Subject: Rail-bound robot arm for hot discs, four a year

We build forging cells and need a heavy-duty robot arm that runs on floor rails and carries hot discs between furnaces, press table and quench tank. Today a driver does this close to the heat. We expect to order four machines a year.

The discs weigh up to 1,000 kg (10 kN), lie flat, measure 700 to 1,150 mm across and leave the furnace at about 1,100 °C. They shrink while held. If the power fails, neither disc nor arm may drop.

The arm must place a disc 5.3 m from its turning axis, at any centre height from 1.25 to 1.95 m above the floor. It must run 2 m straight in and out of a furnace, with no more than 40 mm change in height. Some hearths slope, so the nose must tilt 4° up and down. We need 5.5 m of travel at 1 m/s, and a half turn either way within 10 s.

The track gets a floor strip 13 m long and 4.6 m wide. The overhead crane leaves 6 m of height in every position, and nothing behind the turning axis may swing wider than 3.3 m. The foundation takes 30 t for machine and track together. The supply is 400 V three-phase, fused at 125 A, for an installed rating of up to 62 kW.

The cell runs automatically behind a fence, in scale, dust and radiant heat. Our customers' fitters have a crane and plain workshop machines. They must be able to take out and renew worn pivots in the hall, without removing the large equipment around them.

## Design

**What the disc asks of the machine**

The payload weighs 9.81 kN. At 6.17 m, the layout's full reach with the lift arms level, it puts 9.81 × 6.17 = 61 kNm on the turning axis. The boom and linkage weigh several times as much as the disc, so they govern most sizes. The worst cases are full reach at both ends of the lift, the largest disc for friction and the smallest for tong strength.

**1. Oil, not electric screws**

The two lift actuators must push over 300 kN together, and the tongs must press for minutes while the disc shrinks. An electric screw would need a motor under torque all that time, inside a hot boom. A cylinder holds behind a check valve, and a small accumulator follows the shrinkage. I choose 200 bar and rate the axes at 160.

**2. A swinging linkage instead of a sliding boom**

A sliding boom would need over 2 m of spare length behind its guides, and its slideways would face the scale. I hang the boom's carrier from a 1,560 mm lever by 2,450 mm hangers.

Hangers kept upright would not do. As the lever leans from 6° to 44° they would gain only 1,560 × (sin 44° − sin 6°) = 0.92 m and sink 0.43 m. So a triangle on each pair of hangers is tied by a 365 mm coupler to a horn on the lever, and swings the hangers out by 33° as the lever leans. The stroke becomes 2.25 m, within a height band of about 28 mm, from one pair of cylinders. Levelling rods and a top link keep the carrier level.

**3. Lift by parallel arms**

Arms of 1,500 mm, 500 mm apart, raise the whole linkage without tipping it. From 10° below level to 33° above, they give 1,500 × (sin 10° + sin 33°) = 1.08 m. A vertical slide would need guides for the full overturning moment.

I allow 320 kNm at the arms, an estimate. That is 320 / 0.5 / 2 = 320 kN a side. On 140 mm pins in two 38 mm bushes it gives 30 MPa with the arms level, my limit for greased bronze. At full lift the lower arms slope and take 320 / cos 33° = 382 kN a side, or 36 MPa. This breaks the limit and wears their bushes faster, so before release the lift arms' bushes must change to the graphite-plugged kind rated for 100 MPa. The lifting frame's two 40 mm plates are 432 mm wide at the neck: 320×10⁶ / (2 × 40 × 432² / 6) = 129 MPa.

**4. What each axis needs and gets**

- **Lift:** 10 t of linkage, boom and disc (estimate) × 9.81 × 1.5 m = 147 kNm. Two 125 mm cylinders push 393 kN at a shortest lever of 0.403 m: 158 kNm.
- **Reach:** the disc runs nearly level, so the linkage's own weight counts. With 4 t at the knee (estimate), 4 × 9.81 × 1.08 = 42 kNm. Two 110 mm cylinders give 84 kNm.
- **Tilt:** the disc takes 9.81 × 3.07 = 30 kNm and the boom about 20. One 100 mm cylinder at 0.55 m gives 69 kNm.
- **Travel:** four 16 cm³ motors through 25:1 gearboxes give about 22 kN. This moves the 22 t robot at 1 m/s² and needs an average wheel friction of 0.10.
- **Slew:** two drives give 58 kNm. The disc's inertia at full reach is 38 t·m². With three times that in all (estimate), the turn accelerates at 0.5 rad/s².

**5. Tongs that suit both ends of the disc range**

A 160 mm cylinder pushes a crosshead with 321 kN at 160 bar, and two toggle pairs spread the tails of the tong arms. On the largest disc each jaw gets 28 kN, so friction must reach 9.81 / (2 × 28) = 0.18. Ribbed inserts bite into the hot skin for this. A clamp that holds by friction should hold twice its load, which takes 0.35; a pull test on a hot disc must show it, or the tong cylinder, toggles and arms must grow.

On the smallest disc the toggles stand 55° to the thrust, well short of dead centre. A relief valve at 210 bar limits a jaw to about 72 kN. Each toggle pair then carries 371 kN: 371,000 / (70 × 58) = 91 MPa in bushes rated for 100. The crosshead runs between two slides, which keep side load off the rod.

The inserts are of hot-work steel X40CrMoV5-1, tempered at 600 °C, because hardened stainless 420 would soften above about 480 °C. A flat on each bears on the jaw's core, so the bolt only retains it.

**6. Track and turning gear**

All four 315 mm wheels are driven and flangeless. Rollers on the near rail guide the carriage, and those on the far rail stand 5 mm further off, so a small gauge error cannot jam it. Hooks under the rail heads back up the ballast.

A 1,600 mm four-point ball ring carries the upper frame. Its seats are faced after welding and stress relief, because a warped seat would pinch the balls. Five 100 mm ballast slabs stand at the rear, opposite the oil tank.

**7. Pivots that come out in the hall**

The tank stands 30 mm from the wall that holds the rear lift pins, and these are over 200 mm long. They are therefore drawn inward. The lower front pins, with 210 mm flanges, leave through 240 mm ports in the walls. The rear knee pins measure 159 mm, so that they draw outward through their seal's 160 mm seat while the crane holds the hanger. Pins of 160 mm would fill this seat and could only leave with their hangers.

At their heads, the front hangers turn on spherical plain bearings, which follow the bending of their shaft. The rear ones turn on spherical roller bearings.

**8. Power, hoses and stopping**

A 100 cm³ pump at 1,480 rpm gives 148 l/min. Travel at 1.2 m/s takes 116. Two 32 l accumulators help with fast lifts and combined moves. The tank holds about 600 l.

An energy chain brings power to the carriage. A slip ring and rotary union pass power, signals and the travel drives' oil through the ring's centre. The oil lines along the linkage are mostly steel pipe where fixed, and DN16 hose in free loops at the joints.

On a stop, spring brakes hold travel and slew, and valves on the cylinders hold the arm and the grip.

**How the pieces are made**

At four a year, no dies or castings pay.

- **Structure:** mainly S355 plate, laser-cut up to 25 mm and flame-cut above, then welded. Most bosses sit in wide holes with three locating flats and are bored in line after welding, so weld distortion does not reach the pivots.
- **Pins:** 42CrMo4, turned, induction-hardened and ground. Long shafts are sawn from hardened shafting and ground.
- **Bushes:** those of the lift arms, the rear knee and the horn are turned from bronze, with grease grooves. The other flanged bushes are bought with graphite plugs.
- **Crosshead and toggles:** cut from 42CrMo4 plate and bored.
- **Doors, troughs, tank shell and rear wall:** laser-cut and folded.
- **Heat shields:** 2 mm stainless 304, on 18 mm spacers.
- **Manifold:** sawn S355 bar, faced and drilled.
- **Brake board:** FR4 circuit board with eight fused channels.
- **Bought:** rails, wheel blocks, slewing ring, drives, cylinders, pump, valves, rolling and spherical bearings, cabinets and sensors.

**Order of assembly**

1. Lay sole plates, rails, cams and measuring bars.
2. Build the carriage with wheels, drives and ring. Set it on the rails, then fit hooks, end stops and energy chain.
3. Bolt on the upper frame, then fit slew drives, union and lift cylinders.
4. Build the linkage aside, crane it in and pin it from inside the walls.
5. Fit cooler, tank, pump, accumulators, cabinets and heat shields.
6. Hook on the boom, pin it and tighten its six M24 bolts.
7. Lay the hoses and cables, flush, grease and test.

**Check against the brief**

- 10 kN payload: the reach and tilt ratings cover it on estimated masses. The lift isn't shown: 158 / 147 leaves 7% on an estimate, so the parts must be weighed, and beyond 10.7 t the lift cylinders must grow. All to be proved by a load test.
- Discs of 700 to 1,150 mm: met; the tongs take 630 to 1,290 mm.
- Reach of 5.3 m: met; about 5.9 m at full lift, the worst height.
- Straight run of 2 m within 40 mm: not shown yet. The geometry gives 2.25 m within about 28 mm, which leaves 12 mm for sag and play; these are to be worked out and tested, and if they take more, the controller must correct the height with the lift.
- Centre heights of 1.25 to 1.95 m: met; 1.15 to 2.20 m at any reach.
- Tilt of 4°: met, 5° each way.
- Travel of 5.5 m at 1 m/s: met; 7.5 m in all. The drives are rated for 1.2 m/s, but the last metre at each end is limited to 0.3 m/s to spare the buffers, which leaves 7.5 − 2 = 5.5 m for full speed and its ramps. A travel of 6.36 m would fall short by 1.14 m.
- Half turn in 10 s: about 8 s calculated; to be tested.
- Floor strip of 13 × 4.6 m: met, 12.74 × 4.15 m.
- Height of 6 m: met, 5.35 m at full lift.
- Tail swing of 3.3 m: met, 2.94 m.
- Mass of 30 t: estimated at 25.3 t with track; to be weighed.
- Supply: met; 55 + 4 + 0.75 + 0.96 = 60.7 kW of 62, and about 110 A of 125.
- Holding without power: provided for in the arm; valve leakage to be tested. Missed for the disc until the pull test shows a friction of 0.35 or the tongs have grown: at 0.18 the largest disc is just held, with nothing in hand.
- Pivots renewed in the hall: partly met. The rear and lower front lift pins come out past the equipment. The rear knee pins have 160 − 159 = 1 mm to spare in the seal's seat and draw outward while the crane holds the hanger; this is to be tried before delivery. The bushes and the other pivots are to be drawn and refitted on the first machine, also before delivery.
- Heat, scale and dust: not shown. Shields, sealed bearings and IP54 cabinets are drawn; the temperatures of the boom's hoses, cylinder and sensors must be worked out and tested, and the tongs' unsealed bushes tried in scale.

These weak spots stay open. The toggle bushes have only 9% in hand, so the relief valve must be proved to open below 229 bar, and the lift arms' bushes pass my 30 MPa limit at full lift and reach until they are changed. The inserts soften above about 550 °C, so contact time matters. Soft ribs could let a disc slip, so their temperature must be measured after the longest hold; if it is higher, the inserts must be of a nickel alloy that stays hard there. This measurement, the proof of grip and the change of the lift arms' bushes hold up the release for safety, and the model that follows still has bronze bushes there, and neither nickel inserts nor larger tongs. I aim for a restoring moment 1.5 times the tipping moment, which must be proved by weighing the wheels at full reach; if it is less, ballast must be added. Long combined moves at full speed outrun the pump once the accumulators are spent, so the controller must then slow them.

design.py (build123d, millimetres) builds the pieces and their assembly, and ends with product, the parts list, where each made piece names the folder of its shop programs. Its other words: bodies: what moves as one, the first standing still; joins: how the copies of a body hold; joints: a tree, each at 0 in the pose drawn; stops: copies that meet at the end of a range; loops: pins that close a linkage; couples: gears, screws, belts and cables; cables: drawn only; order: each copy with the way it comes from, and how far; show: about six seconds of the product at work; stands: false if it is held, hung or bolted down; mounted: what a wall, door or bench holds; yearly: how many are made in a year; spec: the ratings, loads, sizes and flows of such a product; drives: what moves each axis; tools: tool points with their payload. Part 1 of 6:

FILE: design.py
"""Rail-bound hydraulic heavy-load robot for hot forgings, 10 kN: travel, slew, lift, reach, tilt and tongs.

The slew axis is the z axis, the track runs along x and the boom points to -x. Points of the linkage are (x, z).
"""
from itertools import product as grid
from math import acos, asin, atan2, cos, degrees, dist, hypot, pi, radians, sin, tan

from build123d import *


def polar(origin, length, angle):
    return origin[0] + length * cos(radians(angle)), origin[1] + length * sin(radians(angle))


def heading(start, end):
    return degrees(atan2(end[1] - start[1], end[0] - start[0]))


def shifted(point, by, lean=0):
    """The point moved by an offset that is given in a frame leaning clockwise."""
    return polar(point, hypot(*by), heading((0, 0), by) - lean)


def meet(a, from_a, b, from_b, hand):
    """Where two links of these lengths, pinned at a and b, meet."""
    span = dist(a, b)
    return polar(a, from_a, heading(a, b) + hand * degrees(acos((from_a ** 2 + span ** 2 - from_b ** 2) / (2 * from_a * span))))


# Pivots: 90 mm pins in flanged bronze bushes, 110 mm at the front knee, 120 mm at the hangers' feet, 140 mm at the lift arms, 159 mm at the rear knee, 50 to 70 mm for cylinders and tongs
PIN, BUSH, BOSS, BOSS_L = 90, 100, 170, 80
HEAVY_PIN, HEAVY_BUSH, HEAVY_FLANGE, HEAVY_BOSS, HEAVY_CIRCLE, HEAVY_HEAD_T = 140, 155, 185, 210, 175, 14
KNEE_PIN, KNEE_BUSH, KNEE_FLANGE, KNEE_BOSS, KNEE_TUBE = 159, 175, 205, 230, 210  # the pin draws outward through its seal's 160 mm seat
CROSS_PIN, CROSS_BUSH, CROSS_BUSH_L, CROSS_BOSS, CROSS_CAP, CROSS_LOCKS = 120, 135, 60, 180, 165, 145  # they also take the triangles' twist of the hangers
WALL_HEAD_T, PIN_ANCHOR_T, WALL_CIRCLE = 16, 20, 80
TOGGLE_PIN, TOGGLE_BUSH = 70, 80
LOCK, LOCK_L, LOCK_CIRCLE, DOG, DOG_IN, SET_SCREW_L = 10, 16, 110, 15, 10, 50  # dowels under a cap, and dog-point screws
BUSH_GROOVES, BUSH_GROOVE = 8, (3, 1.2)  # 45 degrees apart, so that grease reaches the loaded arc
SHAFT, SHAFT_BUSH, SHAFT_FLANGE, TAIL_PIN, DOWEL, DOWEL_L = 110, 120, 145, 60, 25, 50
SMALL_PIN, SMALL_BUSH, SMALL_BOSS = 50, 60, 100
PLAY, SEAT_PLAY, PRESS, LEAD_IN = 0.1, 0.05, 0.09, 1  # off the pin, off a pin's seat, onto the bush, chamfer
BEARING_PRESS, BEARING_NIP, JOINT_PLAY = 0.025, 0.5, 0.05  # a roller bearing's seat m6, which ends short of its ring; a plain bearing's seat f6
SHAFT_PLAY, HEAVY_JOURNAL = 0.22, HEAVY_PIN - 0.15  # off the journals at the knees, fit H8/c8; journal of the lift arms' pins
GAP, FLANGE = 5, 4.5  # between two links, and the bush's flange in it, which is faced to suit
WELD_GAP, FACING = 2.5, 2  # on the diameter, round a boss or tube that is welded in; stock on faces and bores finished afterwards
RING_FACING, RING_SEAM = 5, 95  # stock on the slewing ring's two seats, and the angle at which their halves meet, between two screws
SKIM = 0.5  # stock on faces that the mill cannot take, and that are ground flat
CAP, CAP_T, CAP_CIRCLE, CAP_BORE = 130, 12, 56, 22
NIPPLE, GREASE_WAY, GREASE_OUTLET = 10, 8, 6  # M10x1
SMALL_CAP, SMALL_CAP_T, SMALL_CAP_CIRCLE = 90, 10, 30
PIN_RIM, PIN_HEAD_T, PIN_TAIL = 8, 8, 12
SHIM_T = 3  # DIN 988, picked from 1 to 5 mm to suit the welded stack
GROOVE_DEPTH, GROOVE_OFF, GROOVE_W = 1.5, SHIM_T + 0.5, {SMALL_PIN: 2.15, TAIL_PIN: 2.15, TOGGLE_PIN: 2.65}  # for a DIN 471 circlip, beyond the grip
CLEAR = {3: 3.4, 5: 5.5, 6: 6.6, 8: 9, 10: 11, 12: 13.5, 16: 17.5, 20: 22, 24: 26}
PITCH = {3: 0.5, 5: 0.8, 6: 1, 8: 1.25, 10: 1.5, 12: 1.75, 14: 1.5, 16: 2, 18: 1.5, 20: 2.5, 22: 1.5, 24: 3, 33: 2, 36: 2}

# Track: crane rail A55 (DIN 536) on sole plates
RAIL_Y, RAIL_X, RAIL_L, RAIL_H, RAIL_HEAD = 1350, -2400, 12190, 65, 55
SOLE_X, SOLE_L, SOLE_W, SOLE_T, SOLES = -2715, 3185, 500, 20, 4
RAIL_TOP = SOLE_T + RAIL_H
STOP_X, STOP_T = (-1935, 9325), 20
STOP_OUTLINE = [(0, 225), (85, 195, -30), (115, 62), (390, 62), (390, 325), (150, 455), (0, 455)]
STOP_BOLTS, STOP_BLOCK = [(150 + 70 * k, 115) for k in range(4)], (115, 390, 70)  # the block: from, to, height
TRAVEL = (-60, 7440)  # 5.5 m at full speed, and a slow metre at each end
SWITCH_X, SLOW_Y, END_Y, SWITCH_Z, SWITCH_GAP = -500, -1115, -1175, 140, 5  # limit switches over their cams
CAM_BAR, SLOW_CAM_L, END_CAM_L, SLOW_FROM, OVERRUN = (20, 35), 1140, 200, 1000, 5  # the cams trip before and beyond the ends of travel
CHAIN_Y, CHAIN_W, CHAIN_H, CHAIN_R, CHAIN_PITCH = -1780, 300, 70, 175, 100
CHAIN_FIXED_X, CHAIN_BEND_X, CHAIN_TOWED_X = -600, 4100, 200
TROUGH_X, TROUGH_L, TROUGH_W, TROUGH_H, TROUGH_T, TROUGH_BEND = -150, 2740, 340, 80, 3, 4
GAUGE_X, GAUGE_Y, GAUGE_L, GAUGE_BAR, GAUGE_FEET = -1800, -2470, 4470, (15, 20), (600, 1690, 2780, 3870)

# Carriage
DECK_X, DECK_Y, DECK_Z, DECK_T = 1660, 1500, 500, 20
DECK_UNDER = DECK_Z - DECK_T
WEB_T, WEB_LOW, INNER_WEB_Y, CROSS_WEB_LOW = 20, 140, 1200, 200
CROSS_WEB_X, RING_WEB_X = 1060, 620
END_LOW, END_FOOT = 305, 95
HATCH_X, HATCH_Y, HATCH_L, HATCH_W, HATCH_T = 1350, 610, 520, 1210, 3
HATCH_SCREWS = list(grid((-235, 235), (-400, 400)))
WHEEL_X, WHEEL, WHEEL_PINS, WHEEL_PIN_Z = 1380, 315, (-180, 180), 385
AXLE_Z = RAIL_TOP + WHEEL / 2
TRAVEL_SPIGOT, TRAVEL_SCREWS = 130, list(grid((-65, 65), (-65, 65)))
BUFFER_Z, BUFFER, BUFFER_BASE, BUFFER_BASE_T, BUFFER_SCREWS = 335, 160, 200, 25, list(grid((-75, 75), (-75, 75)))
ROLLER, ROLLER_OUT, ROLLER_Y, BRACKET_Z, BRACKET_T = 150, 125, 102.7, 155, 30
ROLLER_COLLAR, ROLLER_STUD, ECCENTRIC = 45, 36, 1.5  # the collar sits in a reamed bore, H7/h6
ROLLER_FLOAT = 5  # the near rail guides; the far rollers stand clear by this and only guard against derailing
HOOK_SCREWS = [(62, 122), (112, 122)]
LUG_Y, LUG_Z, LUG_T = 1170, 400, 30
NIPPLES = [(-720 + 60 * k, 440) for k in (-1, 0, 1)]
TOW_X, TOW_END, TOW_LOW, TOW_TOP, TOW_T = 240, -2160, 130, 440, 10
SHELF_X, SHELF_Y, SHELF_Z = (-1000, 240), -2430, 110
GAUGE_WHEEL, GAUGE_WHEEL_X = 150, (-800, -480)
GAUGE_Z = RAIL_TOP + GAUGE_WHEEL / 2
GAUGE_SCREWS = [(170, -2220), (170, -2360)]

# Slewing ring and its drives
MODULE, RING_TEETH, PINION_TEETH, BACKLASH = 12, 150, 17, 0.2
RING_H, RING_TRACK, RING_BORE, RING_BOLTS = 90, 1600, 1420, 36
OUTER_CIRCLE, INNER_CIRCLE, SEAT, SEAT_BORE, SEAT_T = 1700, 1500, 1820, 1580, 60 - RING_FACING
RING_Z, RING_FLANGE, RING_FLANGE_BORE, RING_FLANGE_T, WASHER_T = DECK_Z + 5, 1620, 1380, 100 - RING_FACING, 3
RING_TOP, RING_DOWELS, RING_ACCESS = RING_Z + RING_H, [polar((0, 0), INNER_CIRCLE / 2, a) for a in (5, 185)], (-OUTER_CIRCLE / 2, 0)
PINION_R, PINION_AT, PINION_Z, PINION_L = MODULE * (RING_TEETH + PINION_TEETH) / 2, 48 * 360 / RING_TEETH, RING_Z + 4, 76
ENCODER_AT, ENCODER_CIRCLE = polar((0, 0), PINION_R, -38 * 360 / RING_TEETH), 265
SLEW_SPIGOT, SLEW_CIRCLE, SLEW_SCREWS = 240, 300, 6
UNION, UNION_Z, UNION_SPLIT, UNION_TOP, UNION_BASE, UNION_FOOT_CIRCLE = 220, 220, 420, 830, 340, 300
UNION_WELL, TORQUE_ARM, TORQUE_BUSH, TORQUE_BUSH_L = 600, (-370, 0), 60, 50
CARRIAGE_EARTH, FRAME_EARTH, RING_GREASE = (300, -110), (1430, -1000), [(-150, -620), (-150, -890)]

# Upper frame and housings
FLOOR_Z, FLOOR_T = 600, 30
FLOOR = FLOOR_Z + FLOOR_T
FRONT_X, CORNER_X, REAR_X, SIDE_Y, REAR_Y, GUARD_Y, RIM_Z = -1150, 2450, 2820, 1620, 740, 745, 2355
WALL_Y, WALL_T, WALL_LOW, WALL_STEP_X, WALL_TOP, WALL_NOTCH = 505, 40, 900, 900, 2180, 2000
FRONT_PORT, REAR_PORT = (250, 770), (2685, 1300)  # ways for hoses and cables
PIN_PORT, PIN_PORT_LIFT = 240, 24  # the lower arm's front pins are drawn through the walls at this lift, the upper arm's above them at full lift
SKIN_T, REAR_BEND, TUBE, RIM_H, SILL_H, POST_D, TUBE_WALL, RIM_WALL = 10, 15, 60, 40, 120, 40, 10, 5
SEAMS, SEAM, RETURN_X = (-1135, 140, 1260, 2380), 6, 2385
DOOR_Z, DOOR_H, DOOR_D, DOOR_T, DOOR_BEND = FLOOR + SILL_H + 4, 1557, 20, 2, 2
LATCH_Z, LATCH_W, LATCH_H, LATCHES = 215, 50, 200, (135, 290)
CAM_AT, CAM_L, KEEPER_D, KEEPER_T, KEEPER_H, KEEPER_L = -50, 48, 25, 6, 145, 240
RIM_EYES, FRONT_EYE_Y = (-580, 660, 1820), -1160
DOOR_SCREWS, DOOR_STOP_H = [(150, 1457), (210, 1457)], 100
HINGE_Z, STOP_BUTTON, STOP_WINDOW = (900, 2190), (390, 600), 160
SHIELD_Z, SHIELD_H, SHIELD_W, SHIELD_T, SHIELD_OFF = 720, 1605, 860, 2, 18
SHIELD_SCREWS = [(455, 50), (805, 50), (805, 800), (40, 1000), (40, 1565), (455, 1565), (805, 1565)]
SHIELD_NOTCH, SIGHT = (410, 540), (60, 570)
SIGHT_COVER, SIGHT_SCREWS = (160, 530), [(130, 335), (130, 805)]
GUARD_L, GUARD_TOP, MESH, MESH_PITCH = 600, 2310, 30, 42
GATE_W, GATE_Z, GATE_H = 800, 950, 1180
GATE_SCREWS = list(grid((-425, 425), (GATE_Z + 100, GATE_Z + GATE_H - 100)))
CABINET_X, CABINET_Y, CABINET_W, CABINET_D, CABINET_H = (675, 1430), -1110, 750, 400, 1550
CABINET_FEET, CABINET_STAY, STAY_Z = [(-200, 35), (200, 35)], 332.5, 2130
PANEL_SCREWS, CABINET_OPENING = list(grid((-320, 320), (330, 1420))), (290, 1510)
CABINET_HINGE, CABINET_HINGE_Z, CABINET_LATCH, DOOR_SWING = (365, 12), (480, 1330), (-260, 405), 110
STAY_X = [x + CABINET_X[1] / 2 - CABINET_X[0] / 2 for x in CABINET_X]
BEACON_Y, BEACON_Z, BEACON_H, POLE, POLE_WALL = -1000, 2490, 235, 25, 4
COOLER, COOLER_D, COOLER_AT, COOLER_TOP, COOLER_SCREWS = 700, 200, (445, -225), 2320, list(grid((-295, 295), (15, 75)))
BALLAST, BALLAST_AT, SLABS, BALLAST_RODS = (500, 900, 100), (2130, -1070), 5, [(0, -300), (0, 300)]

# Power unit
TANK_X, TANK_L, TANK_Y, TANK_W, TANK_LOW, TANK_TOP, TANK_T, TANK_BEND = 1400, 1230, 835, 520, 900, 1870, 5, 8
TANK_FOOT_T, TANK_FOOT_Y, TANK_FEET = 12, 795, [(42, -160), (42, 160)]
LID_T, LOOP_PUMP, FILTER, BREATHER = 10, (2200, 740), (2545, 690), (2320, 1010)
LOOP_FEET, FILTER_FEET = list(grid((-70, 110), (-140, 140))), [(0, -82), (0, 82)]
MOTOR_AT, MOTOR_AXIS, MOTOR_FEET = (330, 1250), 290, list(grid((-175, 175), (-250, 250)))  # IEC 250M
ACCUMULATORS, ACCUMULATOR, ACCUMULATOR_H = [(-990, 1400), (-690, 1400)], 230, 1685
ACCUMULATOR_FEET = [(105, -105), (105, 105)]
GAUGE_PORT, SENSOR_X, PORT_THREAD = (70, 170), 150, 14  # (y, z) on an accumulator, x on the manifold, M14x1.5 to ISO 6149
RACK_Y, RACK_T, RACK_Z, CLAMP_H, CLAMP_SCREWS = 1245, 15, 1720, 40, (-55, 55)
MANIFOLD_AT, MANIFOLD, MANIFOLD_Z = (1120, 900), (480, 140, 120), 1780
VALVES, VALVE_SCREWS = [75 * (k - 2.5) for k in range(6)], [(-23, -27), (23, -27), (-23, 27), (23, 27)]  # ISO 4401-05 bolt pattern
MANIFOLD_SCREWS = [(-150, 45), (150, 45)]
GREASER_AT, GREASER_FEET = (-850, -1380), [(-95, 0), (95, 0)]

# Lift parallelogram
ARM_L, ARM_DIP, ARM_SPACING, ARM_R, ARM_Y, ARM_T = 1500, 5, 500, 140, 375, 40
ARM_FRONT = [(1000, 920 + k * ARM_SPACING) for k in (0, 1)]
ARM_REAR = [polar(p, ARM_L, ARM_DIP) for p in ARM_FRONT]
ARM_TUBE, ARM_WALL, ARM_TUBE_AT, ARM_LUG_AT = 219, 16, 350, 650
LIFT_FOOT, LIFT_Y, EYE_W, FORK_W, CYLINDER_LUG_T, CYLINDER_LUG_H = (1250, 760), 170, 76, 80, 30, 130
LIFT_HEAD = polar(ARM_REAR[1], -ARM_LUG_AT, ARM_DIP)
FRAME_Y, FRAME_T, FRAME_TUBES, LONG_BOSS_L = 440, 40, [(560, 1640), (760, 1150)], 115
FRAME_THROAT, FRAME_BACK = (0, 1400, -400), (1290, 2400, -800)  # the hollows on both sides of the frame's neck
CHEEK_Y, FRAME_CHEEK_T, PAD_T, LIFT_BEAM = 320, 30, 60, (240, 70)
HOSE_BAR, ARM_BAR = (300, 2050), (-1000, (ARM_TUBE - TUBE) / 2)
LANE, DN16, LEAK, HOSE_OFF, HOSE_CLAMP_L = 25, 24, 12, 30, 40  # pitch and sizes of the hoses, and their height in a clamp
OIL_PIPE, HOSE_BEND, CLAMP_RIM, CLAMP_BRACKET_T = 20, 200, 10, 10  # steel pipe 20 x 2.5; the radius in which hoses are laid

# Reach linkage: the main lever leans forward, and the triangles swing the hangers out so that the carrier runs level
SPAN, FOOT, LEAN = 780, (310, 2300), 8.5
MAIN_L, HORN_L, HANGER_L = 1560, 2005, 2450
TRIANGLE_PIN, TRIANGLE_APEX, COUPLER_L = (-20, -525), (-355, 825), 365
ROD_FOOT = (FOOT[0] - SPAN, FOOT[1])
KNEE, HORN = polar(FOOT, MAIN_L, 90 + LEAN), polar(FOOT, HORN_L, 90 + LEAN)
FRONT_KNEE = (KNEE[0] - SPAN, KNEE[1])
TRIANGLE_REAR = meet(KNEE, hypot(*TRIANGLE_PIN), (HORN[0] - TRIANGLE_APEX[0], HORN[1] - TRIANGLE_APEX[1]), COUPLER_L, -1)
TRIANGLE_FRONT, APEX = (TRIANGLE_REAR[0] - SPAN, TRIANGLE_REAR[1]), shifted(TRIANGLE_REAR, TRIANGLE_APEX)
HANG = heading((0, 0), TRIANGLE_PIN) - heading(KNEE, TRIANGLE_REAR)
CARRIER_REAR, CARRIER_FRONT = shifted(KNEE, (0, -HANGER_L), HANG), shifted(FRONT_KNEE, (0, -HANGER_L), HANG)
MAIN_Y, MAIN_T, MAIN_R, MAIN_WEB_T, MAIN_WEB_FROM, HORN_TUBE, HORN_WALL = 355, 25, 130, 10, 420, 194, 40
KNEE_WALL, KNEE_BOSS_L, KNEE_NIPPLE_AT, KNEE_DOG_Y, KNEE_DOG_AT = 28, 110, 62, 50, 112
WEB_WINDOW = (1250, 220, 220)  # hand hole for the knee pins' set screws
LEVER_PIPES, PIPE_SLOT = (-80, 610), (125, 44)  # where the pipes leave the lever's side, and the slot for four of them
LEVER_LOOP, HANGER_LOOP, HANGER_SLOT_AT = (130, 745, 60), (0, -260, 225), 130  # place and heading of the knee loop's clamps; the hanger's slot lies on from its clamp
HANGER_COVER, HANGER_COVER_AT, HANGER_COVER_SCREWS = (220, 260, 4), (0, -1590), list(grid((-90, 90), (-110, 110)))
TOP_LINK_Y, TOP_LINK_T, TIE_TUBE, TIE_WALL, KNEE_R, FRONT_KNEE_R = 390, 40, 121, 5, 140, 105
KEY, KEY_L, KEY_SEAT, KEY_HOLE, KEY_Y, KEY_AT = 16, 25, 25, 26, 330, 43  # two screws on the front shaft's neutral axis, whose heads key it to the tie tube
KEY_FLOOR = TIE_TUBE / 2 - KEY
ROD_Y, ROD_T, ROD_W, EYE_R, CHEEK_T, FORK_L, FORK_LAP = 435, 50, 80, 110, 25, 400, 140
HANGER_Y, HANGER_W, HANGER_T, HEAD_FLANGE_T = 525, 180, 15, 40 - FACING
HANGER_OUT = HANGER_Y + HANGER_W
FRONT_HEAD = (120, 105, 60, 100, 16, 23, 38)  # half width, joint face below the axis, shoulder above it, crown; the screws, their way from the edge, their seats' width
REAR_HEAD = (160, 160, 85, 125, 20, 28, 46)
HEAD_SCREW_Y, DOWEL_IN = 58, 70
JOINT, JOINT_BALL, JOINT_W, JOINT_OUTER_W, JOINT_SLEEVE_BORE, JOINT_SPACER = 160, 140, 70, 55, 134, 124  # spherical plain bearing GE 110 ES, ISO 12240-1
BEARING, BEARING_W, SEAL, COVER, COVER_CIRCLE = 170, 60, (130, 160, 12), 240, 200  # spherical roller bearing 24022
BEARING_Y = HANGER_Y + (HANGER_W - BEARING_W) / 2
TRIANGLE_Y, TRIANGLE_T, TRIANGLE_R, TRIANGLE_BOSS_Y, HANGER_BOSS, HANGER_BOSS_Y = 725, 40, 115, 715, 150, 505
COUPLER_Y, COUPLER_W = TRIANGLE_Y - GAP - CHEEK_T, ROD_T + 2 * CHEEK_T
REACH_LUG, TAIL_L, REACH_EYE_W, REACH_FORK_W = (250, -525), 605, 56, 60
REACH_Y = HANGER_Y + HANGER_W / 2
REACH_VALVE = (470, 600, 105, 45)  # the barrel's valve block: from and to along it, its ports' way from the axis, half width
REACH_HEAD, REACH_FOOT = shifted(KNEE, REACH_LUG, HANG), (CARRIER_REAR[0] + TAIL_L, CARRIER_REAR[1])

# Carrier, tilting adapter and boom
CARRIER_Y, CARRIER_T, CARRIER_TUBE, CARRIER_WALL, CARRIER_BOSS_Y, HOOD_Y, HOOD_T = 490, 25, 152, 14, 440, 250, 10
TAIL_PLATE_T, TAIL_BOSS_L, TAIL_R, ANCHOR_R, CARRIER_HEEL = 15, 80, 80, 105, (CARRIER_REAR[0] + 100, 1230)
HOOD_FRONT, HOOD_REAR = (-1085, 1790), (-330, 2070)
TILT, HOOK, ADAPTER_X, ADAPTER_T, ADAPTER_Y, ADAPTER_LOW, ADAPTER_TOP = (-1010, 1720), (-1255, 1715), -1150, 40, 280, 1070, 1770
TILT_FOOT, SENSOR_BOX, SENSOR_BOX_SCREWS = (-280, 1170), (-400, 1750), [(-90, 0), (90, 0)]
TILT_HEAD = (ADAPTER_X + ADAPTER_T + CYLINDER_LUG_H, TILT_FOOT[1])
SOCKET_PITCH = 25
FOOT_LOOP_X, TAIL_CLAMP_AT, RISER = -480, 230, (-610, 1400)  # the carrier's clamps: foot loop, reach cylinder's hoses from the heel, rising pipes
BOOM_Y, BOOM_T, BOOM_LOW, BOOM_PLATE_T, BOOM_END_T, BOOM_TOP_T = 225, 20, 1130, 25, 30, 12
BOOM_ROOT, BOOM_KNEE, BOOM_TIP, BOOM_W = (-1340, 1755), (-2440, 1358), -2990, 510
BOOM_FLOOR, BOOM_CEILING = BOOM_LOW + BOOM_PLATE_T, 1345
BLOCK_L, BLOCK_W, BLOCK_TOP, BOOM_BOLT_Y, BOOM_BOLT_Z = 130, 75, 1420, 282.5, (1195, 1290, 1385)
BOOM_PORT, BOOM_PLUG, BOOM_SCREWS = (-1650, 1270), (-1810, 1305), list(grid((-1925, -1860), (1330, 1390)))
BOOM_EAR, BOOM_EAR_R = (-1385, 1790), 35
LASER_X, LASER_Z, LASER_W, LASER_SCREWS = -2320, 1590, 110, (50, 140)

# Tongs; points are (x, y) of the far arm
TONG_Z, TONG_T, TONG_PIVOT, TONG_TAIL, JAW_PIN = 1260, 60, (-2890, 140), (-2665, 230), (-4080, 600)
TOGGLE_L, CROSSHEAD_Y, TOGGLE_R = 225, 70, 62  # long enough to stay well short of dead centre on the smallest disc
CROSSHEAD_X = TONG_TAIL[0] + (TOGGLE_L ** 2 - (TONG_TAIL[1] - CROSSHEAD_Y) ** 2) ** 0.5
GUIDE_X, GUIDE_T, GUIDE_BORE, GRIP_FLANGE_T = -2370, 40, 80, 40
CROSSHEAD_W, SLIPPER, SLIPPER_SCREWS, SLIPPER_SINK = 264, (100, 50, 10), [(-35, 0), (35, 0)], 2
SLIDE_L, SLIDE_H, SLIDE_PLAY = 210, 50, 0.1
TONG_HUB_R, DOUBLER_T, DOUBLER_IN = 120, 30, 12
BULKHEAD_X, BULKHEAD_T, GRIP_SCREWS = -2240, 50 - FACING, list(grid((-125, 125), (-60, 60)))
RIB_FROM, RIB_TO, RIB_T, GUSSET_AT = (-3030, 262), (-3870, 640), 20, 420
INSERTS, INSERT, JAW_STOP, JAW_STOP_PIN, JAW_STOP_HOLE, JAW_BIAS = [(-175, -160), (175, -160)], 70, (120, 0), 20, 58, 2.4
JAW_SWING = degrees(2 * asin((JAW_STOP_HOLE - JAW_STOP_PIN) / 4 / JAW_STOP[0]))
INSERT_GROOVES = [(INSERT - 4, 5 + 7 * k, 9 + 7 * k) for k in range(9)]  # their ribs bite into the forging
INSERT_BORE, INSERT_FLAT, INSERT_SEAT_AT = 20, 25, 22  # a flat bears on the jaw's core, which faces the forging at this angle
GRIP = (-48, 42)

S355, S235, CRMO, BRONZE = "structural steel S355", "mild steel S235", "alloy steel 42CrMo4", "phosphor bronze"
STAINLESS, HOT_STEEL, SHAFT_STEEL = "stainless steel 304", "hot-work tool steel X40CrMoV5-1", "hardened shaft steel"
YELLOW, SILVER, BLACK, GREY = "#e4c41c paint", "#c4c5ca paint", "#26272a paint", "#d6d8de paint"
CUT, MIN, UPRIGHT = Mode.SUBTRACT, (Align.MIN,) * 3, (Align.CENTER, Align.CENTER, Align.MIN)
PIECES = {}


def name_of(maker):
    return maker.__name__.removeprefix("make_").replace("_", " ").capitalize()


def made(material=S355, finish=YELLOW, **more):
    def enter(maker):
        PIECES[name_of(maker)] = {"folder": maker.__name__.removeprefix("make_"), "material": material, "finish": finish, **more}
        return maker
    return enter


def bought(title, finish=None, kg=None, **more):
    def enter(maker):
        PIECES[name_of(maker)] = {"bought": title, **({"finish": finish} if finish else {}), **({"grams": round(kg * 1000)} if kg else {}), **more}
        return maker
    return enter


def thread(d, start, end, male=False, pitch=None):
    return {"male": male, "d": d, "pitch": pitch or PITCH[d], "from": list(start), "to": list(end)}


class Outline(BaseSketchObject):
    """A belt laid anticlockwise round circles (x, y, r); a point is a sharp corner, a negative r a hollow."""

    def __init__(self, *circles, mode=Mode.ADD):
        circles = [(*c, 0)[:3] for c in circles]
        runs = []
        for a, b in zip(circles, circles[1:] + circles[:1]):
            out = heading(a, b) - degrees(acos((a[2] - b[2]) / dist(a[:2], b[:2])))
            runs.append((polar(a, a[2], out), polar(b, b[2], out), out))
        edges = []
        for circle, (start, end, out), (_, before, out_before) in zip(circles, runs, runs[-1:] + runs):
            if circle[2]:
                turn = (out - out_before) % 360 - 360 * (circle[2] < 0)
                edges.append(Edge.make_three_point_arc(before, polar(circle, circle[2], out_before + turn / 2), start))
            edges.append(Edge.make_line(start, end))
        super().__init__(Face(Wire(edges)), mode=mode)


def bends(points, thickness, radius):
    """Centre and angle (left is positive) of each bend along a sheet's middle line."""
    for a, b, c in zip(points, points[1:], points[2:]):
        turn = (heading(b, c) - heading(a, b) + 180) % 360 - 180
        yield polar(b, (radius + thickness / 2) / cos(radians(turn / 2)), heading(a, b) + turn / 2 + (90 if turn > 0 else -90)), turn


def folded(points, thickness, radius):
    """The section of a bent sheet, for Outline."""
    ends = [[polar(p, k * thickness / 2, way - 90) for k in (1, -1)] for p, way in ((points[0], heading(*points[:2])), (points[-1], heading(*points[-2:])))]
    right, left = ([(*centre, radius + thickness if turn * k > 0 else -radius) for centre, turn in bends(points, thickness, radius)] for k in (1, -1))
    return ends[0][0], *right, *ends[1], *left[::-1], ends[0][1]


def holes(d, *centres):
    with Locations(*centres):
        Circle(d / 2, mode=CUT)


def weld_seats(d, *centres):
    """Wide holes for a boss or tube of this diameter; three flats, which the fitter dresses to suit, centre it in its root gap."""
    with BuildSketch(mode=Mode.PRIVATE) as seat:
        Circle((d + WELD_GAP) / 2)
        RegularPolygon(d / 2 + PLAY, 3, major_radius=False, mode=Mode.INTERSECT)
    with Locations(*centres):
        add(seat.sketch, mode=CUT)


def patch(x0, x1, y0, y1, r=0, mode=Mode.ADD):
    with Locations(((x0 + x1) / 2, (y0 + y1) / 2)):
        RectangleRounded(x1 - x0, y1 - y0, r, mode=mode) if r else Rectangle(x1 - x0, y1 - y0, mode=mode)


def block(x0, x1, y0, y1, z0, z1, mode=Mode.ADD):
    with Locations((x0, y0, z0)):
        Box(x1 - x0, y1 - y0, z1 - z0, align=MIN, mode=mode)


def drum(d, start, end, mode=Mode.ADD):
    with Locations(Plane(start, z_dir=Vector(end) - Vector(start))):
        Cylinder(d / 2, (Vector(end) - Vector(start)).length, align=UPRIGHT, mode=mode)


def blind(d, start, end):
    """A drilled hole with the drill's point beyond its end."""
    drum(d, start, end, CUT)
    with Locations(Plane(end, z_dir=Vector(end) - Vector(start))):
        Cone(d / 2, 0, 0.3 * d, align=UPRIGHT, mode=CUT)


def grease_way(mouth, way, depth, outlet=0, nipple=NIPPLE, bore=GREASE_WAY):
    """The nipple's thread and the bore behind it; outlet is the length of a cross hole at that depth."""
    at = lambda distance: Vector(mouth) + Vector(way) * distance
    drum(nipple, at(0), at(10), CUT)
    blind(bore, at(0), at(depth + GREASE_OUTLET))
    if outlet:
        drum(GREASE_OUTLET, at(depth), at(depth) + Vector(0, outlet, 0), CUT)


def circle_of(d, count, start=0):
    return [polar((0, 0), d / 2, start + 360 * k / count) for k in range(count)]


def lock_holes(z, way, *centres, circle=LOCK_CIRCLE):
    """Blind holes in the face at z for the two dowels that tie a pin's cap to its link."""
    for (x, y), dy in grid(centres or [(0, 0)], (-circle / 2, circle / 2)):
        blind(LOCK, (x, y + dy, z), (x, y + dy, z + way * LOCK_L / 2))


def strip(length, width, thickness):
    with BuildPart() as piece:
        with BuildSketch():
            patch(0, length, -width / 2, width / 2)
        extrude(amount=thickness)
    return piece.part


def pipe(d, wall, length):
    with BuildPart() as piece:
        with BuildSketch():
            Circle(d / 2)
            Circle(d / 2 - wall, mode=CUT)
        extrude(amount=length)
    return piece.part


def box_tube(width, height, length, wall=RIM_WALL):
    with BuildPart() as piece:
        with BuildSketch():
            RectangleRounded(width, height, 1.5 * wall)
            RectangleRounded(width - 2 * wall, height - 2 * wall, 0.5 * wall, mode=CUT)
        extrude(amount=length)
    return piece.part


def sleeve(d, bore, length):
    with BuildPart() as piece:
        with BuildSketch():
            Circle(d / 2)
            Circle(bore / 2, mode=CUT)
        extrude(amount=length)
        chamfer(piece.edges().filter_by(GeomType.CIRCLE), LEAD_IN)
    return piece.part


def turned(*profile):
    with BuildPart() as piece:
        with BuildSketch(Plane.XZ):
            Outline(*[(d / 2, z) for d, z in profile])
        revolve(axis=Axis.Z)
    return piece.part


def toothed(teeth):
    """Involute spur teeth of the slewing gear, one of them on +x."""
    pitch, edges = MODULE * teeth / 2, []
    base, root, tip = pitch * cos(radians(20)), pitch - 1.25 * MODULE, pitch + MODULE
    involute = lambda r: degrees(tan(acos(base / r)) - acos(base / r))
    half = lambda r: degrees((pi * MODULE / 2 - BACKLASH) / 2 / pitch) + involute(pitch) - involute(max(r, base))
    low = max(base, root)
    radii = [low + (tip - low) * (k / 6) ** 2 for k in range(7)] if low > root else [low, pitch, tip]
    for k in range(teeth):
        at = lambda r, hand, turn=360 * k / teeth: polar((0, 0), r, turn + hand * half(r))
        for hand in (-1, 1):
            flank = [at(r, hand) for r in radii]
            edges += [Edge.make_spline([Vector(p) for p in flank]), Edge.make_line(at(root, hand), flank[0])] if low > root else [Edge.make_three_point_arc(*flank)]
        edges.append(Edge.make_three_point_arc(at(tip, -1), at(tip, 0), at(tip, 1)))
        edges.append(Edge.make_three_point_arc(at(root, 1), at(root, 0, 360 * (k + 0.5) / teeth), at(root, -1, 360 * (k + 1) / teeth)))
    return Face(Wire(edges))


# ---------------------------------------------------------------- screws, pins and bushes
# Socket screws are of grade 12.9 and bolts of 8.8; all are set with thread locker, those in the tank's lid with sealant, those in the hot jaws with wedge-lock washers.

def socket_screw(d, length):
    with BuildPart() as screw:
        drum(d, (0, 0, 0), (0, 0, -length))
        drum({3: 5.5, 5: 8.5, 6: 10, 8: 13, 10: 16}.get(d, 1.5 * d), (0, 0, 0), (0, 0, d))
        with BuildSketch(Plane.XY.offset(d)):
            RegularPolygon(0.42 * d, 6, major_radius=False)
        extrude(amount=-0.55 * d, mode=CUT)
    return screw.part


def sunk_screw(d, length):
    with BuildPart() as screw:
        with BuildSketch(Plane.XZ):
            Outline((0, -length), (d / 2, -length), (d / 2, -0.62 * d), (1.12 * d, 0), (0, 0))
        revolve(axis=Axis.Z)
        with BuildSketch():
            RegularPolygon(d / 3, 6, major_radius=False)
        extrude(amount=-0.36 * d, mode=CUT)
    return screw.part


def hexagon(d, height, length=0):
    """A hexagon bolt, or without a length its nut."""
    with BuildPart() as piece:
        with BuildSketch():
            RegularPolygon({6: 10, 8: 13, 36: 55}.get(d, 1.5 * d) / 2, 6, major_radius=False)
        extrude(amount=height)
        drum(d, (0, 0, 0), (0, 0, -length or height), Mode.ADD if length else CUT)
    return piece.part


@bought("ISO10642 M12x35", YELLOW)
def make_cap_screw():
    return sunk_screw(12, 35)


@bought("ISO10642 M12x35", SILVER)
def make_tong_cap_screw():
    return make_cap_screw()


@bought("ISO10642 M8x25", YELLOW)
def make_small_cap_screw():
    return sunk_screw(8, 25)


@bought("ISO10642 M8x25", SILVER)
def make_grey_cap_screw():
    return make_small_cap_screw()


@bought("ISO4762 M20x100")
def make_outer_ring_screw():
    return socket_screw(20, 100)


@bought("ISO4762 M20x140")
def make_inner_ring_screw():
    return socket_screw(20, 140)


@bought("hardened washer ISO 7089 20, 300 HV", "blackened steel", 0.017, material="steel")
def make_ring_washer():
    return pipe(37, 8, WASHER_T)


@bought("ISO4762 M20x70")
def make_grip_screw():
    return socket_screw(20, 70)


@bought("ISO4762 M16x200", YELLOW)
def make_front_head_screw():
    return socket_screw(16, 200)


@bought("ISO4762 M16x25")
def make_key_screw():
    return socket_screw(KEY, KEY_L)


@bought("ISO4762 M16x240")
def make_wall_pin_screw():
    return socket_screw(16, 240)


@bought("ISO10642 M12x45")
def make_anchor_screw():
    return sunk_screw(12, 45)


@bought("ISO10642 M8x20")
def make_slipper_screw():
    return sunk_screw(8, 20)


@bought("ISO4762 M20x280", YELLOW)
def make_rear_head_screw():
    return socket_screw(20, 280)


@bought("ISO4017 M16x40")
def make_bolt_m16():
    return hexagon(16, 10, 40)


@bought("ISO4017 M12x30")
def make_bolt_m12():
    return hexagon(12, 7.5, 30)


@bought("ISO4017 M20x80")
def make_motor_bolt():
    return hexagon(20, 12.5, 80)


@bought("ISO4017 M20x120")
def make_stop_bolt():
    return hexagon(20, 12.5, 120)


@bought("ISO4017 M24x160")
def make_boom_bolt():
    return hexagon(24, 15, 160)


@bought("ISO4762 M10x20")
def make_screw_m10():
    return socket_screw(10, 20)


@bought("ISO4762 M8x12")
def make_screw_m8():
    return socket_screw(8, 12)


@bought("ISO4762 M8x16")
def make_panel_screw():
    return socket_screw(8, 16)


@bought("ISO4762 M8x30", "stainless steel")
def make_shield_screw():
    return socket_screw(8, 30)


@bought("ISO4762 M6x40")
def make_valve_screw():
    return socket_screw(6, 40)


@bought("ISO4762 M5x8")
def make_module_screw():
    return socket_screw(5, 8)


@bought("ISO4032 M20")
def make_nut_m20():
    return hexagon(20, 18)


@bought("ISO4032 M24")
def make_nut_m24():
    return hexagon(24, 21.5)


@bought("ISO7380 M8x16", YELLOW)
def make_door_screw():
    with BuildPart() as screw:
        add(turned((0, -16), (8, -16), (8, 0), (14, 0), (14, 0.7), (12.5, 2), (6, 4.4), (0, 4.4)))
        with BuildSketch(Plane.XY.offset(4.4)):
            RegularPolygon(2.5, 6, major_radius=False)
        extrude(amount=-2.6, mode=CUT)
    return screw.part


@bought("ISO7380 M8x16", SILVER)
def make_boom_screw():
    return make_door_screw()


@bought("ISO4032 M8")
def make_nut_m8():
    return hexagon(8, 6.8)


@bought("dog-point set screw ISO 4028 M20x50", "blackened steel", 0.09, material="steel", threads=[thread(20, (0, 0, 0), (0, 0, DOG_IN + 0.5 - SET_SCREW_L), True)])
def make_set_screw():
    shoulder = DOG_IN + 0.5 - SET_SCREW_L
    with BuildPart() as screw:
        add(turned((0, -SET_SCREW_L), (DOG - 0.2, -SET_SCREW_L), (DOG - 0.2, shoulder), (20, shoulder), (20, 0), (0, 0)))
        with BuildSketch():
            RegularPolygon(5, 6, major_radius=False)
        extrude(amount=-12, mode=CUT)
    return screw.part


@bought("ISO2338 10x16")
def make_lock_dowel():
    return turned((0, 0), (LOCK - 2, 0), (LOCK, 1), (LOCK, LOCK_L - 1), (LOCK - 2, LOCK_L), (0, LOCK_L))


def circlip(groove, lug, thickness):
    with BuildPart() as clip:
        with BuildSketch():
            with Locations((0, 1)):
                Circle(groove / 2 + 0.6 * lug)
            patch(-8, 8, 1.2 - groove / 2 - lug, 0)
            Circle(groove / 2, mode=CUT)
            patch(-3, 3, -groove, 0, mode=CUT)
            holes(2.5, *[(k * 5.5, -groove / 2 - 2.7) for k in (-1, 1)])
        extrude(amount=thickness)
    return clip.part


@bought("shaft circlip DIN 471 50 x 2, groove 47 x 2.15", "blackened spring steel", 0.01, material="spring steel", flexible=True)
def make_circlip():
    return circlip(SMALL_PIN - 2 * GROOVE_DEPTH, 6.9, 2)


@bought("shaft circlip DIN 471 60 x 2, groove 57 x 2.15", "blackened spring steel", 0.013, material="spring steel", flexible=True)
def make_tail_clip():
    return circlip(TAIL_PIN - 2 * GROOVE_DEPTH, 7.4, 2)


@bought("shaft circlip DIN 471 70 x 2.5, groove 67 x 2.65", "blackened spring steel", 0.022, material="spring steel", flexible=True)
def make_toggle_clip():
    return circlip(TOGGLE_PIN - 2 * GROOVE_DEPTH, 8.1, 2.5)


def shim(pin, d):
    return pipe(d, (d - pin - 0.1) / 2, SHIM_T)


@bought("shim ring DIN 988 50 x 62", "steel", 0.025, material="steel")
def make_shim():
    return shim(SMALL_PIN, 62)


@bought("shim ring DIN 988 60 x 75", "steel", 0.037, material="steel")
def make_tail_shim():
    return shim(TAIL_PIN, 75)


@bought("shim ring DIN 988 70 x 90", "steel", 0.059, material="steel")
def make_toggle_shim():
    return shim(TOGGLE_PIN, 90)


@bought("shim ring DIN 988 140 x 170", "steel", 0.17, material="steel")
def make_bearing_shim():
    return shim(140, BEARING - PLAY)


@bought("dowel pin ISO 2338 25 h8 x 50", "steel", 0.19, material="steel")
def make_head_dowel():
    """A sliding fit, shut in between two blind holes."""
    d = DOWEL - 0.03
    return turned((0, 0), (d - 2, 0), (d, 3), (d, DOWEL_L - 3), (d - 2, DOWEL_L), (0, DOWEL_L))


def bush(pin, seat, flange, length):
    """The bore is turned over size by what it closes when pressed in. Bushes go in pairs, and the gap between two takes the grease."""
    c, d, bore = LEAD_IN, seat + PRESS, pin + PRESS
    return turned((bore + 2 * c, -length), (d - 2 * c, -length), (d, c - length), (d, 0), (flange, 0), (flange, FLANGE), (bore + 2 * c, FLANGE), (bore, FLANGE - c), (bore, c - length))


def grooved_bush(pin, seat, flange):
    """Greased phosphor bronze, for pivots that bear up to 30 MPa."""
    width, depth = BUSH_GROOVE
    with BuildPart() as piece:
        add(bush(pin, seat, flange, 38))
        with BuildSketch(Plane.XY.offset(FLANGE)), PolarLocations(pin / 2, BUSH_GROOVES, 180 / BUSH_GROOVES):
            Rectangle(2 * depth, width)
        extrude(amount=-BOSS_L, mode=CUT)
    return piece.part


@made(BRONZE, "bronze")
def make_long_bush():
    return grooved_bush(PIN, BUSH, CAP)


@made(BRONZE, "bronze")
def make_heavy_bush():
    return grooved_bush(HEAVY_PIN, HEAVY_BUSH, HEAVY_FLANGE)


@made(BRONZE, "bronze")
def make_knee_bush():
    return grooved_bush(KNEE_PIN, KNEE_BUSH, KNEE_FLANGE)


def high_load(pin, seat, length, kg):
    return bought(f"flanged bush {pin} x {seat} x {length}, CuZn25Al5 with graphite plugs, 100 MPa, 300 C", "bronze", kg, material="brass")


@high_load(PIN, BUSH, 38, 0.69)
def make_foot_bush():
    return bush(PIN, BUSH, CAP, 38)


@high_load(CROSS_PIN, CROSS_BUSH, CROSS_BUSH_L, 1.8)
def make_cross_bush():
    return bush(CROSS_PIN, CROSS_BUSH, CROSS_CAP, CROSS_BUSH_L)


@high_load(PIN, BUSH, 19, 0.47)
def make_short_bush():
    return bush(PIN, BUSH, CAP, 19)


@high_load(SHAFT, SHAFT_BUSH, 19, 0.52)
def make_rod_bush():
    return bush(SHAFT, SHAFT_BUSH, SHAFT_FLANGE, 19)


@high_load(TOGGLE_PIN, TOGGLE_BUSH, 29, 0.41)
def make_toggle_bush():
    return bush(TOGGLE_PIN, TOGGLE_BUSH, 100, 29)


@high_load(SMALL_PIN, SMALL_BUSH, 28, 0.3)
def make_small_bush():
    return bush(SMALL_PIN, SMALL_BUSH, 80, 28)


def cap(d, thickness, circle, screw, bore=0, locks=0):
    with BuildPart() as piece:
        with BuildSketch():
            Circle(d / 2)
            if bore:  # for the grease gun
                Circle(bore / 2, mode=CUT)
        extrude(amount=thickness)
        with Locations(Plane.XY.offset(thickness)), PolarLocations(circle / 2, 4):
            CounterSinkHole(CLEAR[screw] / 2, 1.12 * screw + 0.01, counter_sink_angle=90)
        if locks:
            lock_holes(0, 1, circle=locks)
    return piece.part


@made()
def make_pin_cap():
    return cap(CAP, CAP_T, CAP_CIRCLE, 12, CAP_BORE, LOCK_CIRCLE)


@made()
def make_cross_cap():
    return cap(CROSS_CAP, CAP_T, CAP_CIRCLE, 12, locks=CROSS_LOCKS)


@made()
def make_small_cap():
    return cap(SMALL_CAP, SMALL_CAP_T, SMALL_CAP_CIRCLE, 8)


def capped_pin(length, d=PIN, lead_in=LEAD_IN, greased=(0, 0), dogs=0, play=PLAY):
    """greased: how far from each end grease comes out; dogs: how far from each end a set screw enters, on the neutral axis."""
    circle, screw, depth = (CAP_CIRCLE, 12, 28) if d > SMALL_PIN else (SMALL_CAP_CIRCLE, 8, 19)
    with BuildPart() as pin:
        Cylinder((d - play) / 2, length, align=UPRIGHT)
        chamfer(pin.edges().filter_by(GeomType.CIRCLE), lead_in)
        with Locations(Plane.XY.offset(length), Plane((0, 0, 0), z_dir=(0, 0, -1))), PolarLocations(circle / 2, 4):
            Hole(screw / 2, depth)
        for z, way, reach in zip((0, length), (1, -1), greased):
            if reach:
                grease_way((0, 0, z), (0, 0, way), reach, d)
            if dogs:
                blind(DOG, (-d / 2, 0, z + way * dogs), (DOG_IN + 1 - d / 2, 0, z + way * dogs))
    return pin.part


def headed_pin(grip, size=SMALL_PIN):
    """The head stands above z = 0."""
    d, c, groove, end, floor, head = size - PLAY, LEAD_IN, -grip - GROOVE_OFF, -grip - PIN_TAIL, size - 2 * GROOVE_DEPTH, size + 2 * PIN_RIM
    return turned((0, end), (d - 2 * c, end), (d, end + c), (d, groove - GROOVE_W[size]), (floor, groove - GROOVE_W[size]), (floor, groove), (d, groove), (d, 0),
                  (head, 0), (head, PIN_HEAD_T - c), (head - 2 * c, PIN_HEAD_T), (0, PIN_HEAD_T))


HEAVY_SCREWS, WALL_SCREWS = circle_of(HEAVY_CIRCLE, 6, 30), circle_of(WALL_CIRCLE, 3, 30)


def heavy_pin(head, thickness, *steps):
    """Its head stands above z = 0; steps: each diameter with its two ends, from the tip."""
    shank, c = [(d, z) for d, *ends in steps for z in ends], LEAD_IN
    d, tip = shank[0]
    return turned((0, tip), (d - 2 * c, tip), (d, tip + c), *shank[1:], (head, 0), (head, thickness - c), (head - 2 * c, thickness), (0, thickness))


TAIL_PLATE_Y, BOSS_MIDDLE = HANGER_OUT + GAP, GAP + BOSS_L / 2
FORK_PIN_L, ARM_PIN_L, WALL_PIN_L = COUPLER_W, FRAME_Y + FRAME_T - CHEEK_Y, BOSS_L + 2 * GAP + LONG_BOSS_L
KNEE_TUBE_Y, KNEE_BOSS_OUT = TOP_LINK_Y - GAP, TOP_LINK_Y + KNEE_BOSS_L
TRIANGLE_PIN_L, TONG_PIN_L = TRIANGLE_BOSS_Y + BOSS_L + GAP - HANGER_BOSS_Y, BOOM_CEILING + BOOM_PLATE_T - BOOM_LOW
CROSS_SHAFT_L, FRONT_SHAFT_L = 2 * (TAIL_PLATE_Y + TAIL_PLATE_T), 2 * (HANGER_OUT + GAP)
FOOT_SHAFT_L, HORN_SHAFT_L, ADAPTER_SHAFT_L = 2 * (MAIN_Y + MAIN_T + GAP + LONG_BOSS_L), 2 * (COUPLER_Y + COUPLER_W + GAP), 2 * (ADAPTER_Y + CARRIER_T)
LINK_GRIP, CYLINDER_GRIP, WHEEL_GRIP = TONG_T + 2 * GAP + 2 * CHEEK_T, FORK_W + 2 * CYLINDER_LUG_T, DECK_Y - INNER_WEB_Y
TAIL_GRIP = REACH_FORK_W + 2 * TAIL_BOSS_L
HORN_DOG_Y = COUPLER_Y - BOSS_MIDDLE
ARM_STEPS = [(HEAVY_JOURNAL, -ARM_PIN_L, -FRAME_T), (HEAVY_PIN - SEAT_PLAY, -FRAME_T, 0)]  # journal, seat
WALL_STEPS = [(HEAVY_PIN - SEAT_PLAY, -WALL_PIN_L, LONG_BOSS_L - WALL_PIN_L), (HEAVY_JOURNAL, LONG_BOSS_L - WALL_PIN_L, 0)]  # seat, journal
KNEE_STEPS = [(KNEE_PIN - SEAT_PLAY, GAP, KNEE_TUBE_Y), (KNEE_PIN - SHAFT_PLAY, KNEE_TUBE_Y, KNEE_BOSS_OUT + GAP), (SEAL[0], HANGER_Y - CAP_T, BEARING_Y - 15),
              (SHAFT + BEARING_PRESS, BEARING_Y, BEARING_Y + BEARING_W - BEARING_NIP)]  # seat, journal, seal, bearing
KNEE_SHOULDER, KNEE_LEAD_IN = 122, (6, 15)  # the cone from the shoulder leads the seal's lip on; the inner end's cone, on the diameter and along
JOINT_SEAT_L = GAP + (HANGER_W + JOINT_W) / 2 + GAP


@made(CRMO, "steel")
def make_fork_pin():
    return capped_pin(FORK_PIN_L, greased=(0, FORK_PIN_L / 2))


@made(CRMO, "steel")
def make_arm_pin():
    """Six screws through its flange keep it from turning."""
    with BuildPart() as pin:
        add(heavy_pin(HEAVY_BOSS, HEAVY_HEAD_T, *ARM_STEPS))
        with Locations(*[(*p, HEAVY_HEAD_T) for p in HEAVY_SCREWS]):
            CounterSinkHole(CLEAR[12] / 2, 13.45, HEAVY_HEAD_T, 90)
        grease_way((0, 0, -ARM_PIN_L), (0, 0, 1), FRAME_CHEEK_T + BOSS_MIDDLE, HEAVY_PIN)
    return pin.part


@made(CRMO, "steel")
def make_wall_pin():
    """Goes in and comes out between the walls; three screws through it draw it against its anchor."""
    with BuildPart() as pin:
        add(heavy_pin(HEAVY_FLANGE, WALL_HEAD_T, *WALL_STEPS))
        for p in WALL_SCREWS:
            drum(CLEAR[16], (*p, WALL_HEAD_T), (*p, -WALL_PIN_L), CUT)
        grease_way((0, 0, WALL_HEAD_T), (0, 0, -1), WALL_HEAD_T + BOSS_MIDDLE, HEAVY_PIN)
    return pin.part


@made()
def make_pin_anchor():
    # Closes a wall boss from outside, and stays there when the pin is drawn
    with BuildPart() as anchor:
        with BuildSketch():
            Circle(HEAVY_BOSS / 2)
            holes(16, *WALL_SCREWS)
        extrude(amount=PIN_ANCHOR_T)
        with Locations(*[(*p, PIN_ANCHOR_T) for p in HEAVY_SCREWS]):
            CounterSinkHole(CLEAR[12] / 2, 13.45, PIN_ANCHOR_T, 90)
    return anchor.part


@made(CRMO, "steel")
def make_triangle_pin():
    return capped_pin(TRIANGLE_PIN_L, greased=(0, BOSS_MIDDLE))


@made(CRMO, "steel")
def make_tong_pin():
    return capped_pin(TONG_PIN_L, greased=(0, 80))

@made(SHAFT_STEEL, "steel")
def make_cross_shaft():
    return capped_pin(CROSS_SHAFT_L, CROSS_PIN, 0.35)


@made(SHAFT_STEEL, "steel")
def make_foot_shaft():
    return capped_pin(FOOT_SHAFT_L, lead_in=0.35)


@made(SHAFT_STEEL, "steel")
def make_front_shaft():
    """Its ends are the seats of the front heads' bearings; between them it has the play of the rods' bushes."""
    with BuildPart() as shaft:
        add(capped_pin(FRONT_SHAFT_L, SHAFT, 0.35, (GAP + HANGER_W / 2,) * 2, play=JOINT_PLAY))
        with BuildSketch(Plane.XZ):
            patch((SHAFT - SHAFT_PLAY) / 2, SHAFT, JOINT_SEAT_L, FRONT_SHAFT_L - JOINT_SEAT_L)
        revolve(axis=Axis.Z, mode=CUT)
        for z in (FRONT_SHAFT_L / 2 - KEY_Y, FRONT_SHAFT_L / 2 + KEY_Y):
            skin, floor, end = [(*polar((0, 0), r, KEY_AT), z) for r in (SHAFT / 2, KEY_FLOOR, KEY_FLOOR - KEY_L - 3)]
            drum(KEY_SEAT, skin, floor, CUT)
            drum(KEY, floor, end, CUT)
    return shaft.part


def knee_profile(stock=0):
    """(diameter, z) along the knee pin, with this stock a side for grinding."""
    (seat, low), *middle, (land, land_end), bearing, (end, high) = [(d + 2 * stock, z) for d, *ends in KNEE_STEPS for z in ends]
    c, drop = LEAD_IN + stock, KNEE_LEAD_IN[0] + 2 * stock
    inner_cone = [(seat - drop, low), (seat, low + KNEE_LEAD_IN[1] * drop / KNEE_LEAD_IN[0])]
    seal_cone = [(land, BEARING_Y - (BEARING_Y - land_end) * (land - KNEE_SHOULDER) / (SEAL[0] - KNEE_SHOULDER)), (KNEE_SHOULDER, BEARING_Y)]
    return [(0, low), *inner_cone, *middle, *seal_cone, bearing, (end, high - c), (end - 2 * c, high), (0, high)]


@made(CRMO, "steel")
def make_knee_pin():
    # Slides into the knee tube up to its middle, so that the bore carries its bending as a couple; a set screw holds it. z is the distance from the robot's middle
    with BuildPart() as pin:
        add(turned(*knee_profile()))
        with Locations(Plane.XY.offset(KNEE_STEPS[-1][-1])), PolarLocations(CAP_CIRCLE / 2, 4):
            Hole(6, 28)
        blind(DOG, (-KNEE_PIN / 2, 0, KNEE_DOG_Y), (DOG_IN + 1 - KNEE_PIN / 2, 0, KNEE_DOG_Y))
    return pin.part


@made(SHAFT_STEEL, "steel")
def make_horn_shaft():
    return capped_pin(HORN_SHAFT_L, lead_in=0.35, greased=(GAP + COUPLER_W / 2,) * 2, dogs=HORN_SHAFT_L / 2 - HORN_DOG_Y)


@made(SHAFT_STEEL, "steel")
def make_adapter_shaft():
    return capped_pin(ADAPTER_SHAFT_L, SMALL_PIN, 0.35)


@made(CRMO, "steel")
def make_lug_pin():
    return capped_pin(HANGER_W, SMALL_PIN)


@made(CRMO, "steel")
def make_link_pin():
    return headed_pin(LINK_GRIP, TOGGLE_PIN)


@made(CRMO, "steel")
def make_jaw_pin():
    return headed_pin(LINK_GRIP)


@made(CRMO, "steel")
def make_cylinder_pin():
    return headed_pin(CYLINDER_GRIP)


@made(CRMO, "steel")
def make_tail_pin():
    return headed_pin(TAIL_GRIP, TAIL_PIN)


@made(CRMO)
def make_wheel_pin():
    return headed_pin(WHEEL_GRIP)


@made()
def make_bush_boss():
    return sleeve(BOSS, BUSH, BOSS_L)


@made()
def make_pin_boss():
    return sleeve(CROSS_BOSS, CROSS_PIN, BOSS_L)


def greased_boss(d, bore, length, at):
    with BuildPart() as boss:
        add(sleeve(d, bore, length))
        grease_way((0, -d / 2, at), (0, 1, 0), (d - bore) / 2)
    return boss.part


@made()
def make_foot_boss():
    return greased_boss(BOSS, BUSH, BOSS_L, BOSS_L / 2)


@made()
def make_knee_boss():
    return greased_boss(KNEE_BOSS, KNEE_BUSH, KNEE_BOSS_L, KNEE_NIPPLE_AT)


@made()
def make_arm_boss():
    return sleeve(HEAVY_BOSS, HEAVY_BUSH, BOSS_L)


@made()
def make_wall_boss():
    with BuildPart() as boss:
        add(sleeve(HEAVY_BOSS, HEAVY_PIN, LONG_BOSS_L))
        with Locations(Plane.XY.offset(LONG_BOSS_L)), Locations(*HEAVY_SCREWS):
            Hole(6, 28)
    return boss.part


@made()
def make_long_boss():
    with BuildPart() as boss:
        add(sleeve(BOSS, PIN, LONG_BOSS_L))
        lock_holes(LONG_BOSS_L, -1)
    return boss.part


@made()
def make_cylinder_lug():
    with BuildPart() as lug:
        with BuildSketch():
            Outline((-100, 0), (100, 0), (0, CYLINDER_LUG_H, 60))
            holes(SMALL_PIN, (0, CYLINDER_LUG_H))
        extrude(amount=CYLINDER_LUG_T)
    return lug.part


# ---------------------------------------------------------------- cylinders (bought)

def eye(width, pin=SMALL_PIN):
    drum(2.2 * pin, (0, -width / 2, 0), (0, width / 2, 0))


def cylinder_barrel(bore, rod, outside, chamber, gland, eye_width, collar=0, stem=70, pin=SMALL_PIN):
    """Base eye at the origin, axis along z: honed bore, gland, port blocks, and the position sensor's probe."""
    low, high = chamber
    with BuildPart() as barrel:
        eye(eye_width, pin)
        block(-40, 40, -eye_width / 2, eye_width / 2, 0, 112)
        drum(stem, (0, 0, 110), (0, 0, low - 20))
        drum(outside, (0, 0, low - 45), (0, 0, high + gland))
        for z0, z1 in ((low - 110, low + 80), (high + gland - 190, high + gland)) if collar else ():
            drum(collar, (0, 0, z0), (0, 0, z1))
        for z in (low + 12, high - 12):
            block(0, max(outside, collar) / 2 + 28, -26, 26, z - 32, z + 32)
            drum(16, (0, 0, z), (max(outside, collar), 0, z), CUT)
        drum(bore, (0, 0, low), (0, 0, high), CUT)
        drum(rod + 0.2, (0, 0, high), (0, 0, high + gland), CUT)
        drum(10, (0, 0, low), (0, 0, high - 30))
        drum(pin, (0, -60, 0), (0, 60, 0), CUT)
    return barrel.part


def cylinder_rod(bore, rod, length, piston, eye_width):
    """Rod eye at the origin; the piston, with its seal groove, ends length below it."""
    with BuildPart() as piece:
        eye(eye_width)
        drum(SMALL_PIN, (0, 0, -30), (0, 0, -60))
        drum(rod, (0, 0, -60), (0, 0, -length))
        drum(bore - 0.2, (0, 0, -length), (0, 0, piston - length))
        with BuildSketch(Plane.XZ):
            patch(bore / 2 - 6, bore, piston / 2 - length - 6, piston / 2 - length + 6)
        revolve(axis=Axis.Z, mode=CUT)
        drum(13, (0, 0, -length), (0, 0, -100), CUT)
        drum(SMALL_PIN, (0, -60, 0), (0, 60, 0), CUT)
    return piece.part


LIFT_CHAMBER, REACH_CHAMBER, TILT_CHAMBER, PISTON = (160, 690), (560, 1130), (160, 370), 80
REACH_PISTON = 220  # with its stop tube, so that it bottoms 1 degree beyond full reach, well before the linkage's dead centre
LIFT_OUT, REACH_OUT, TILT_OUT, GRIP_OUT = 46, 323, 65, 51  # how far each piston stands from its rear stop
LIFT_CYLINDER = "hydraulic cylinder 125/70 x 450, 250 bar, spherical eyes, cushions, position sensor and counterbalance valve"
REACH_CYLINDER = "hydraulic cylinder 110/63 x 350, 250 bar, extended base, spherical eyes, cushions, position sensor and counterbalance valves"
TILT_CYLINDER = "hydraulic cylinder 100/56 x 130, 250 bar, spherical eyes, position sensor and counterbalance valve"
GRIP_CYLINDER = "hydraulic cylinder 160/70 x 95, 250 bar, head flange, position and pressure sensors, pilot check valve with 210 bar port relief and accumulator port"
GRIP_BORE, GRIP_SPIGOT, GRIP_ROD_END, GRIP_STROKE, GRIP_GLAND, GRIP_PORT = 160, 110, 66, 95, 50, 160
GRIP_BARREL_L = GRIP_GLAND + GRIP_STROKE + PISTON + 35
GRIP_BACK = BULKHEAD_X + BULKHEAD_T + GRIP_BARREL_L
GRIP_ROD_L = BULKHEAD_X + BULKHEAD_T + GRIP_GLAND + GRIP_STROKE + PISTON - GRIP_OUT - CROSSHEAD_X - GRIP_ROD_END
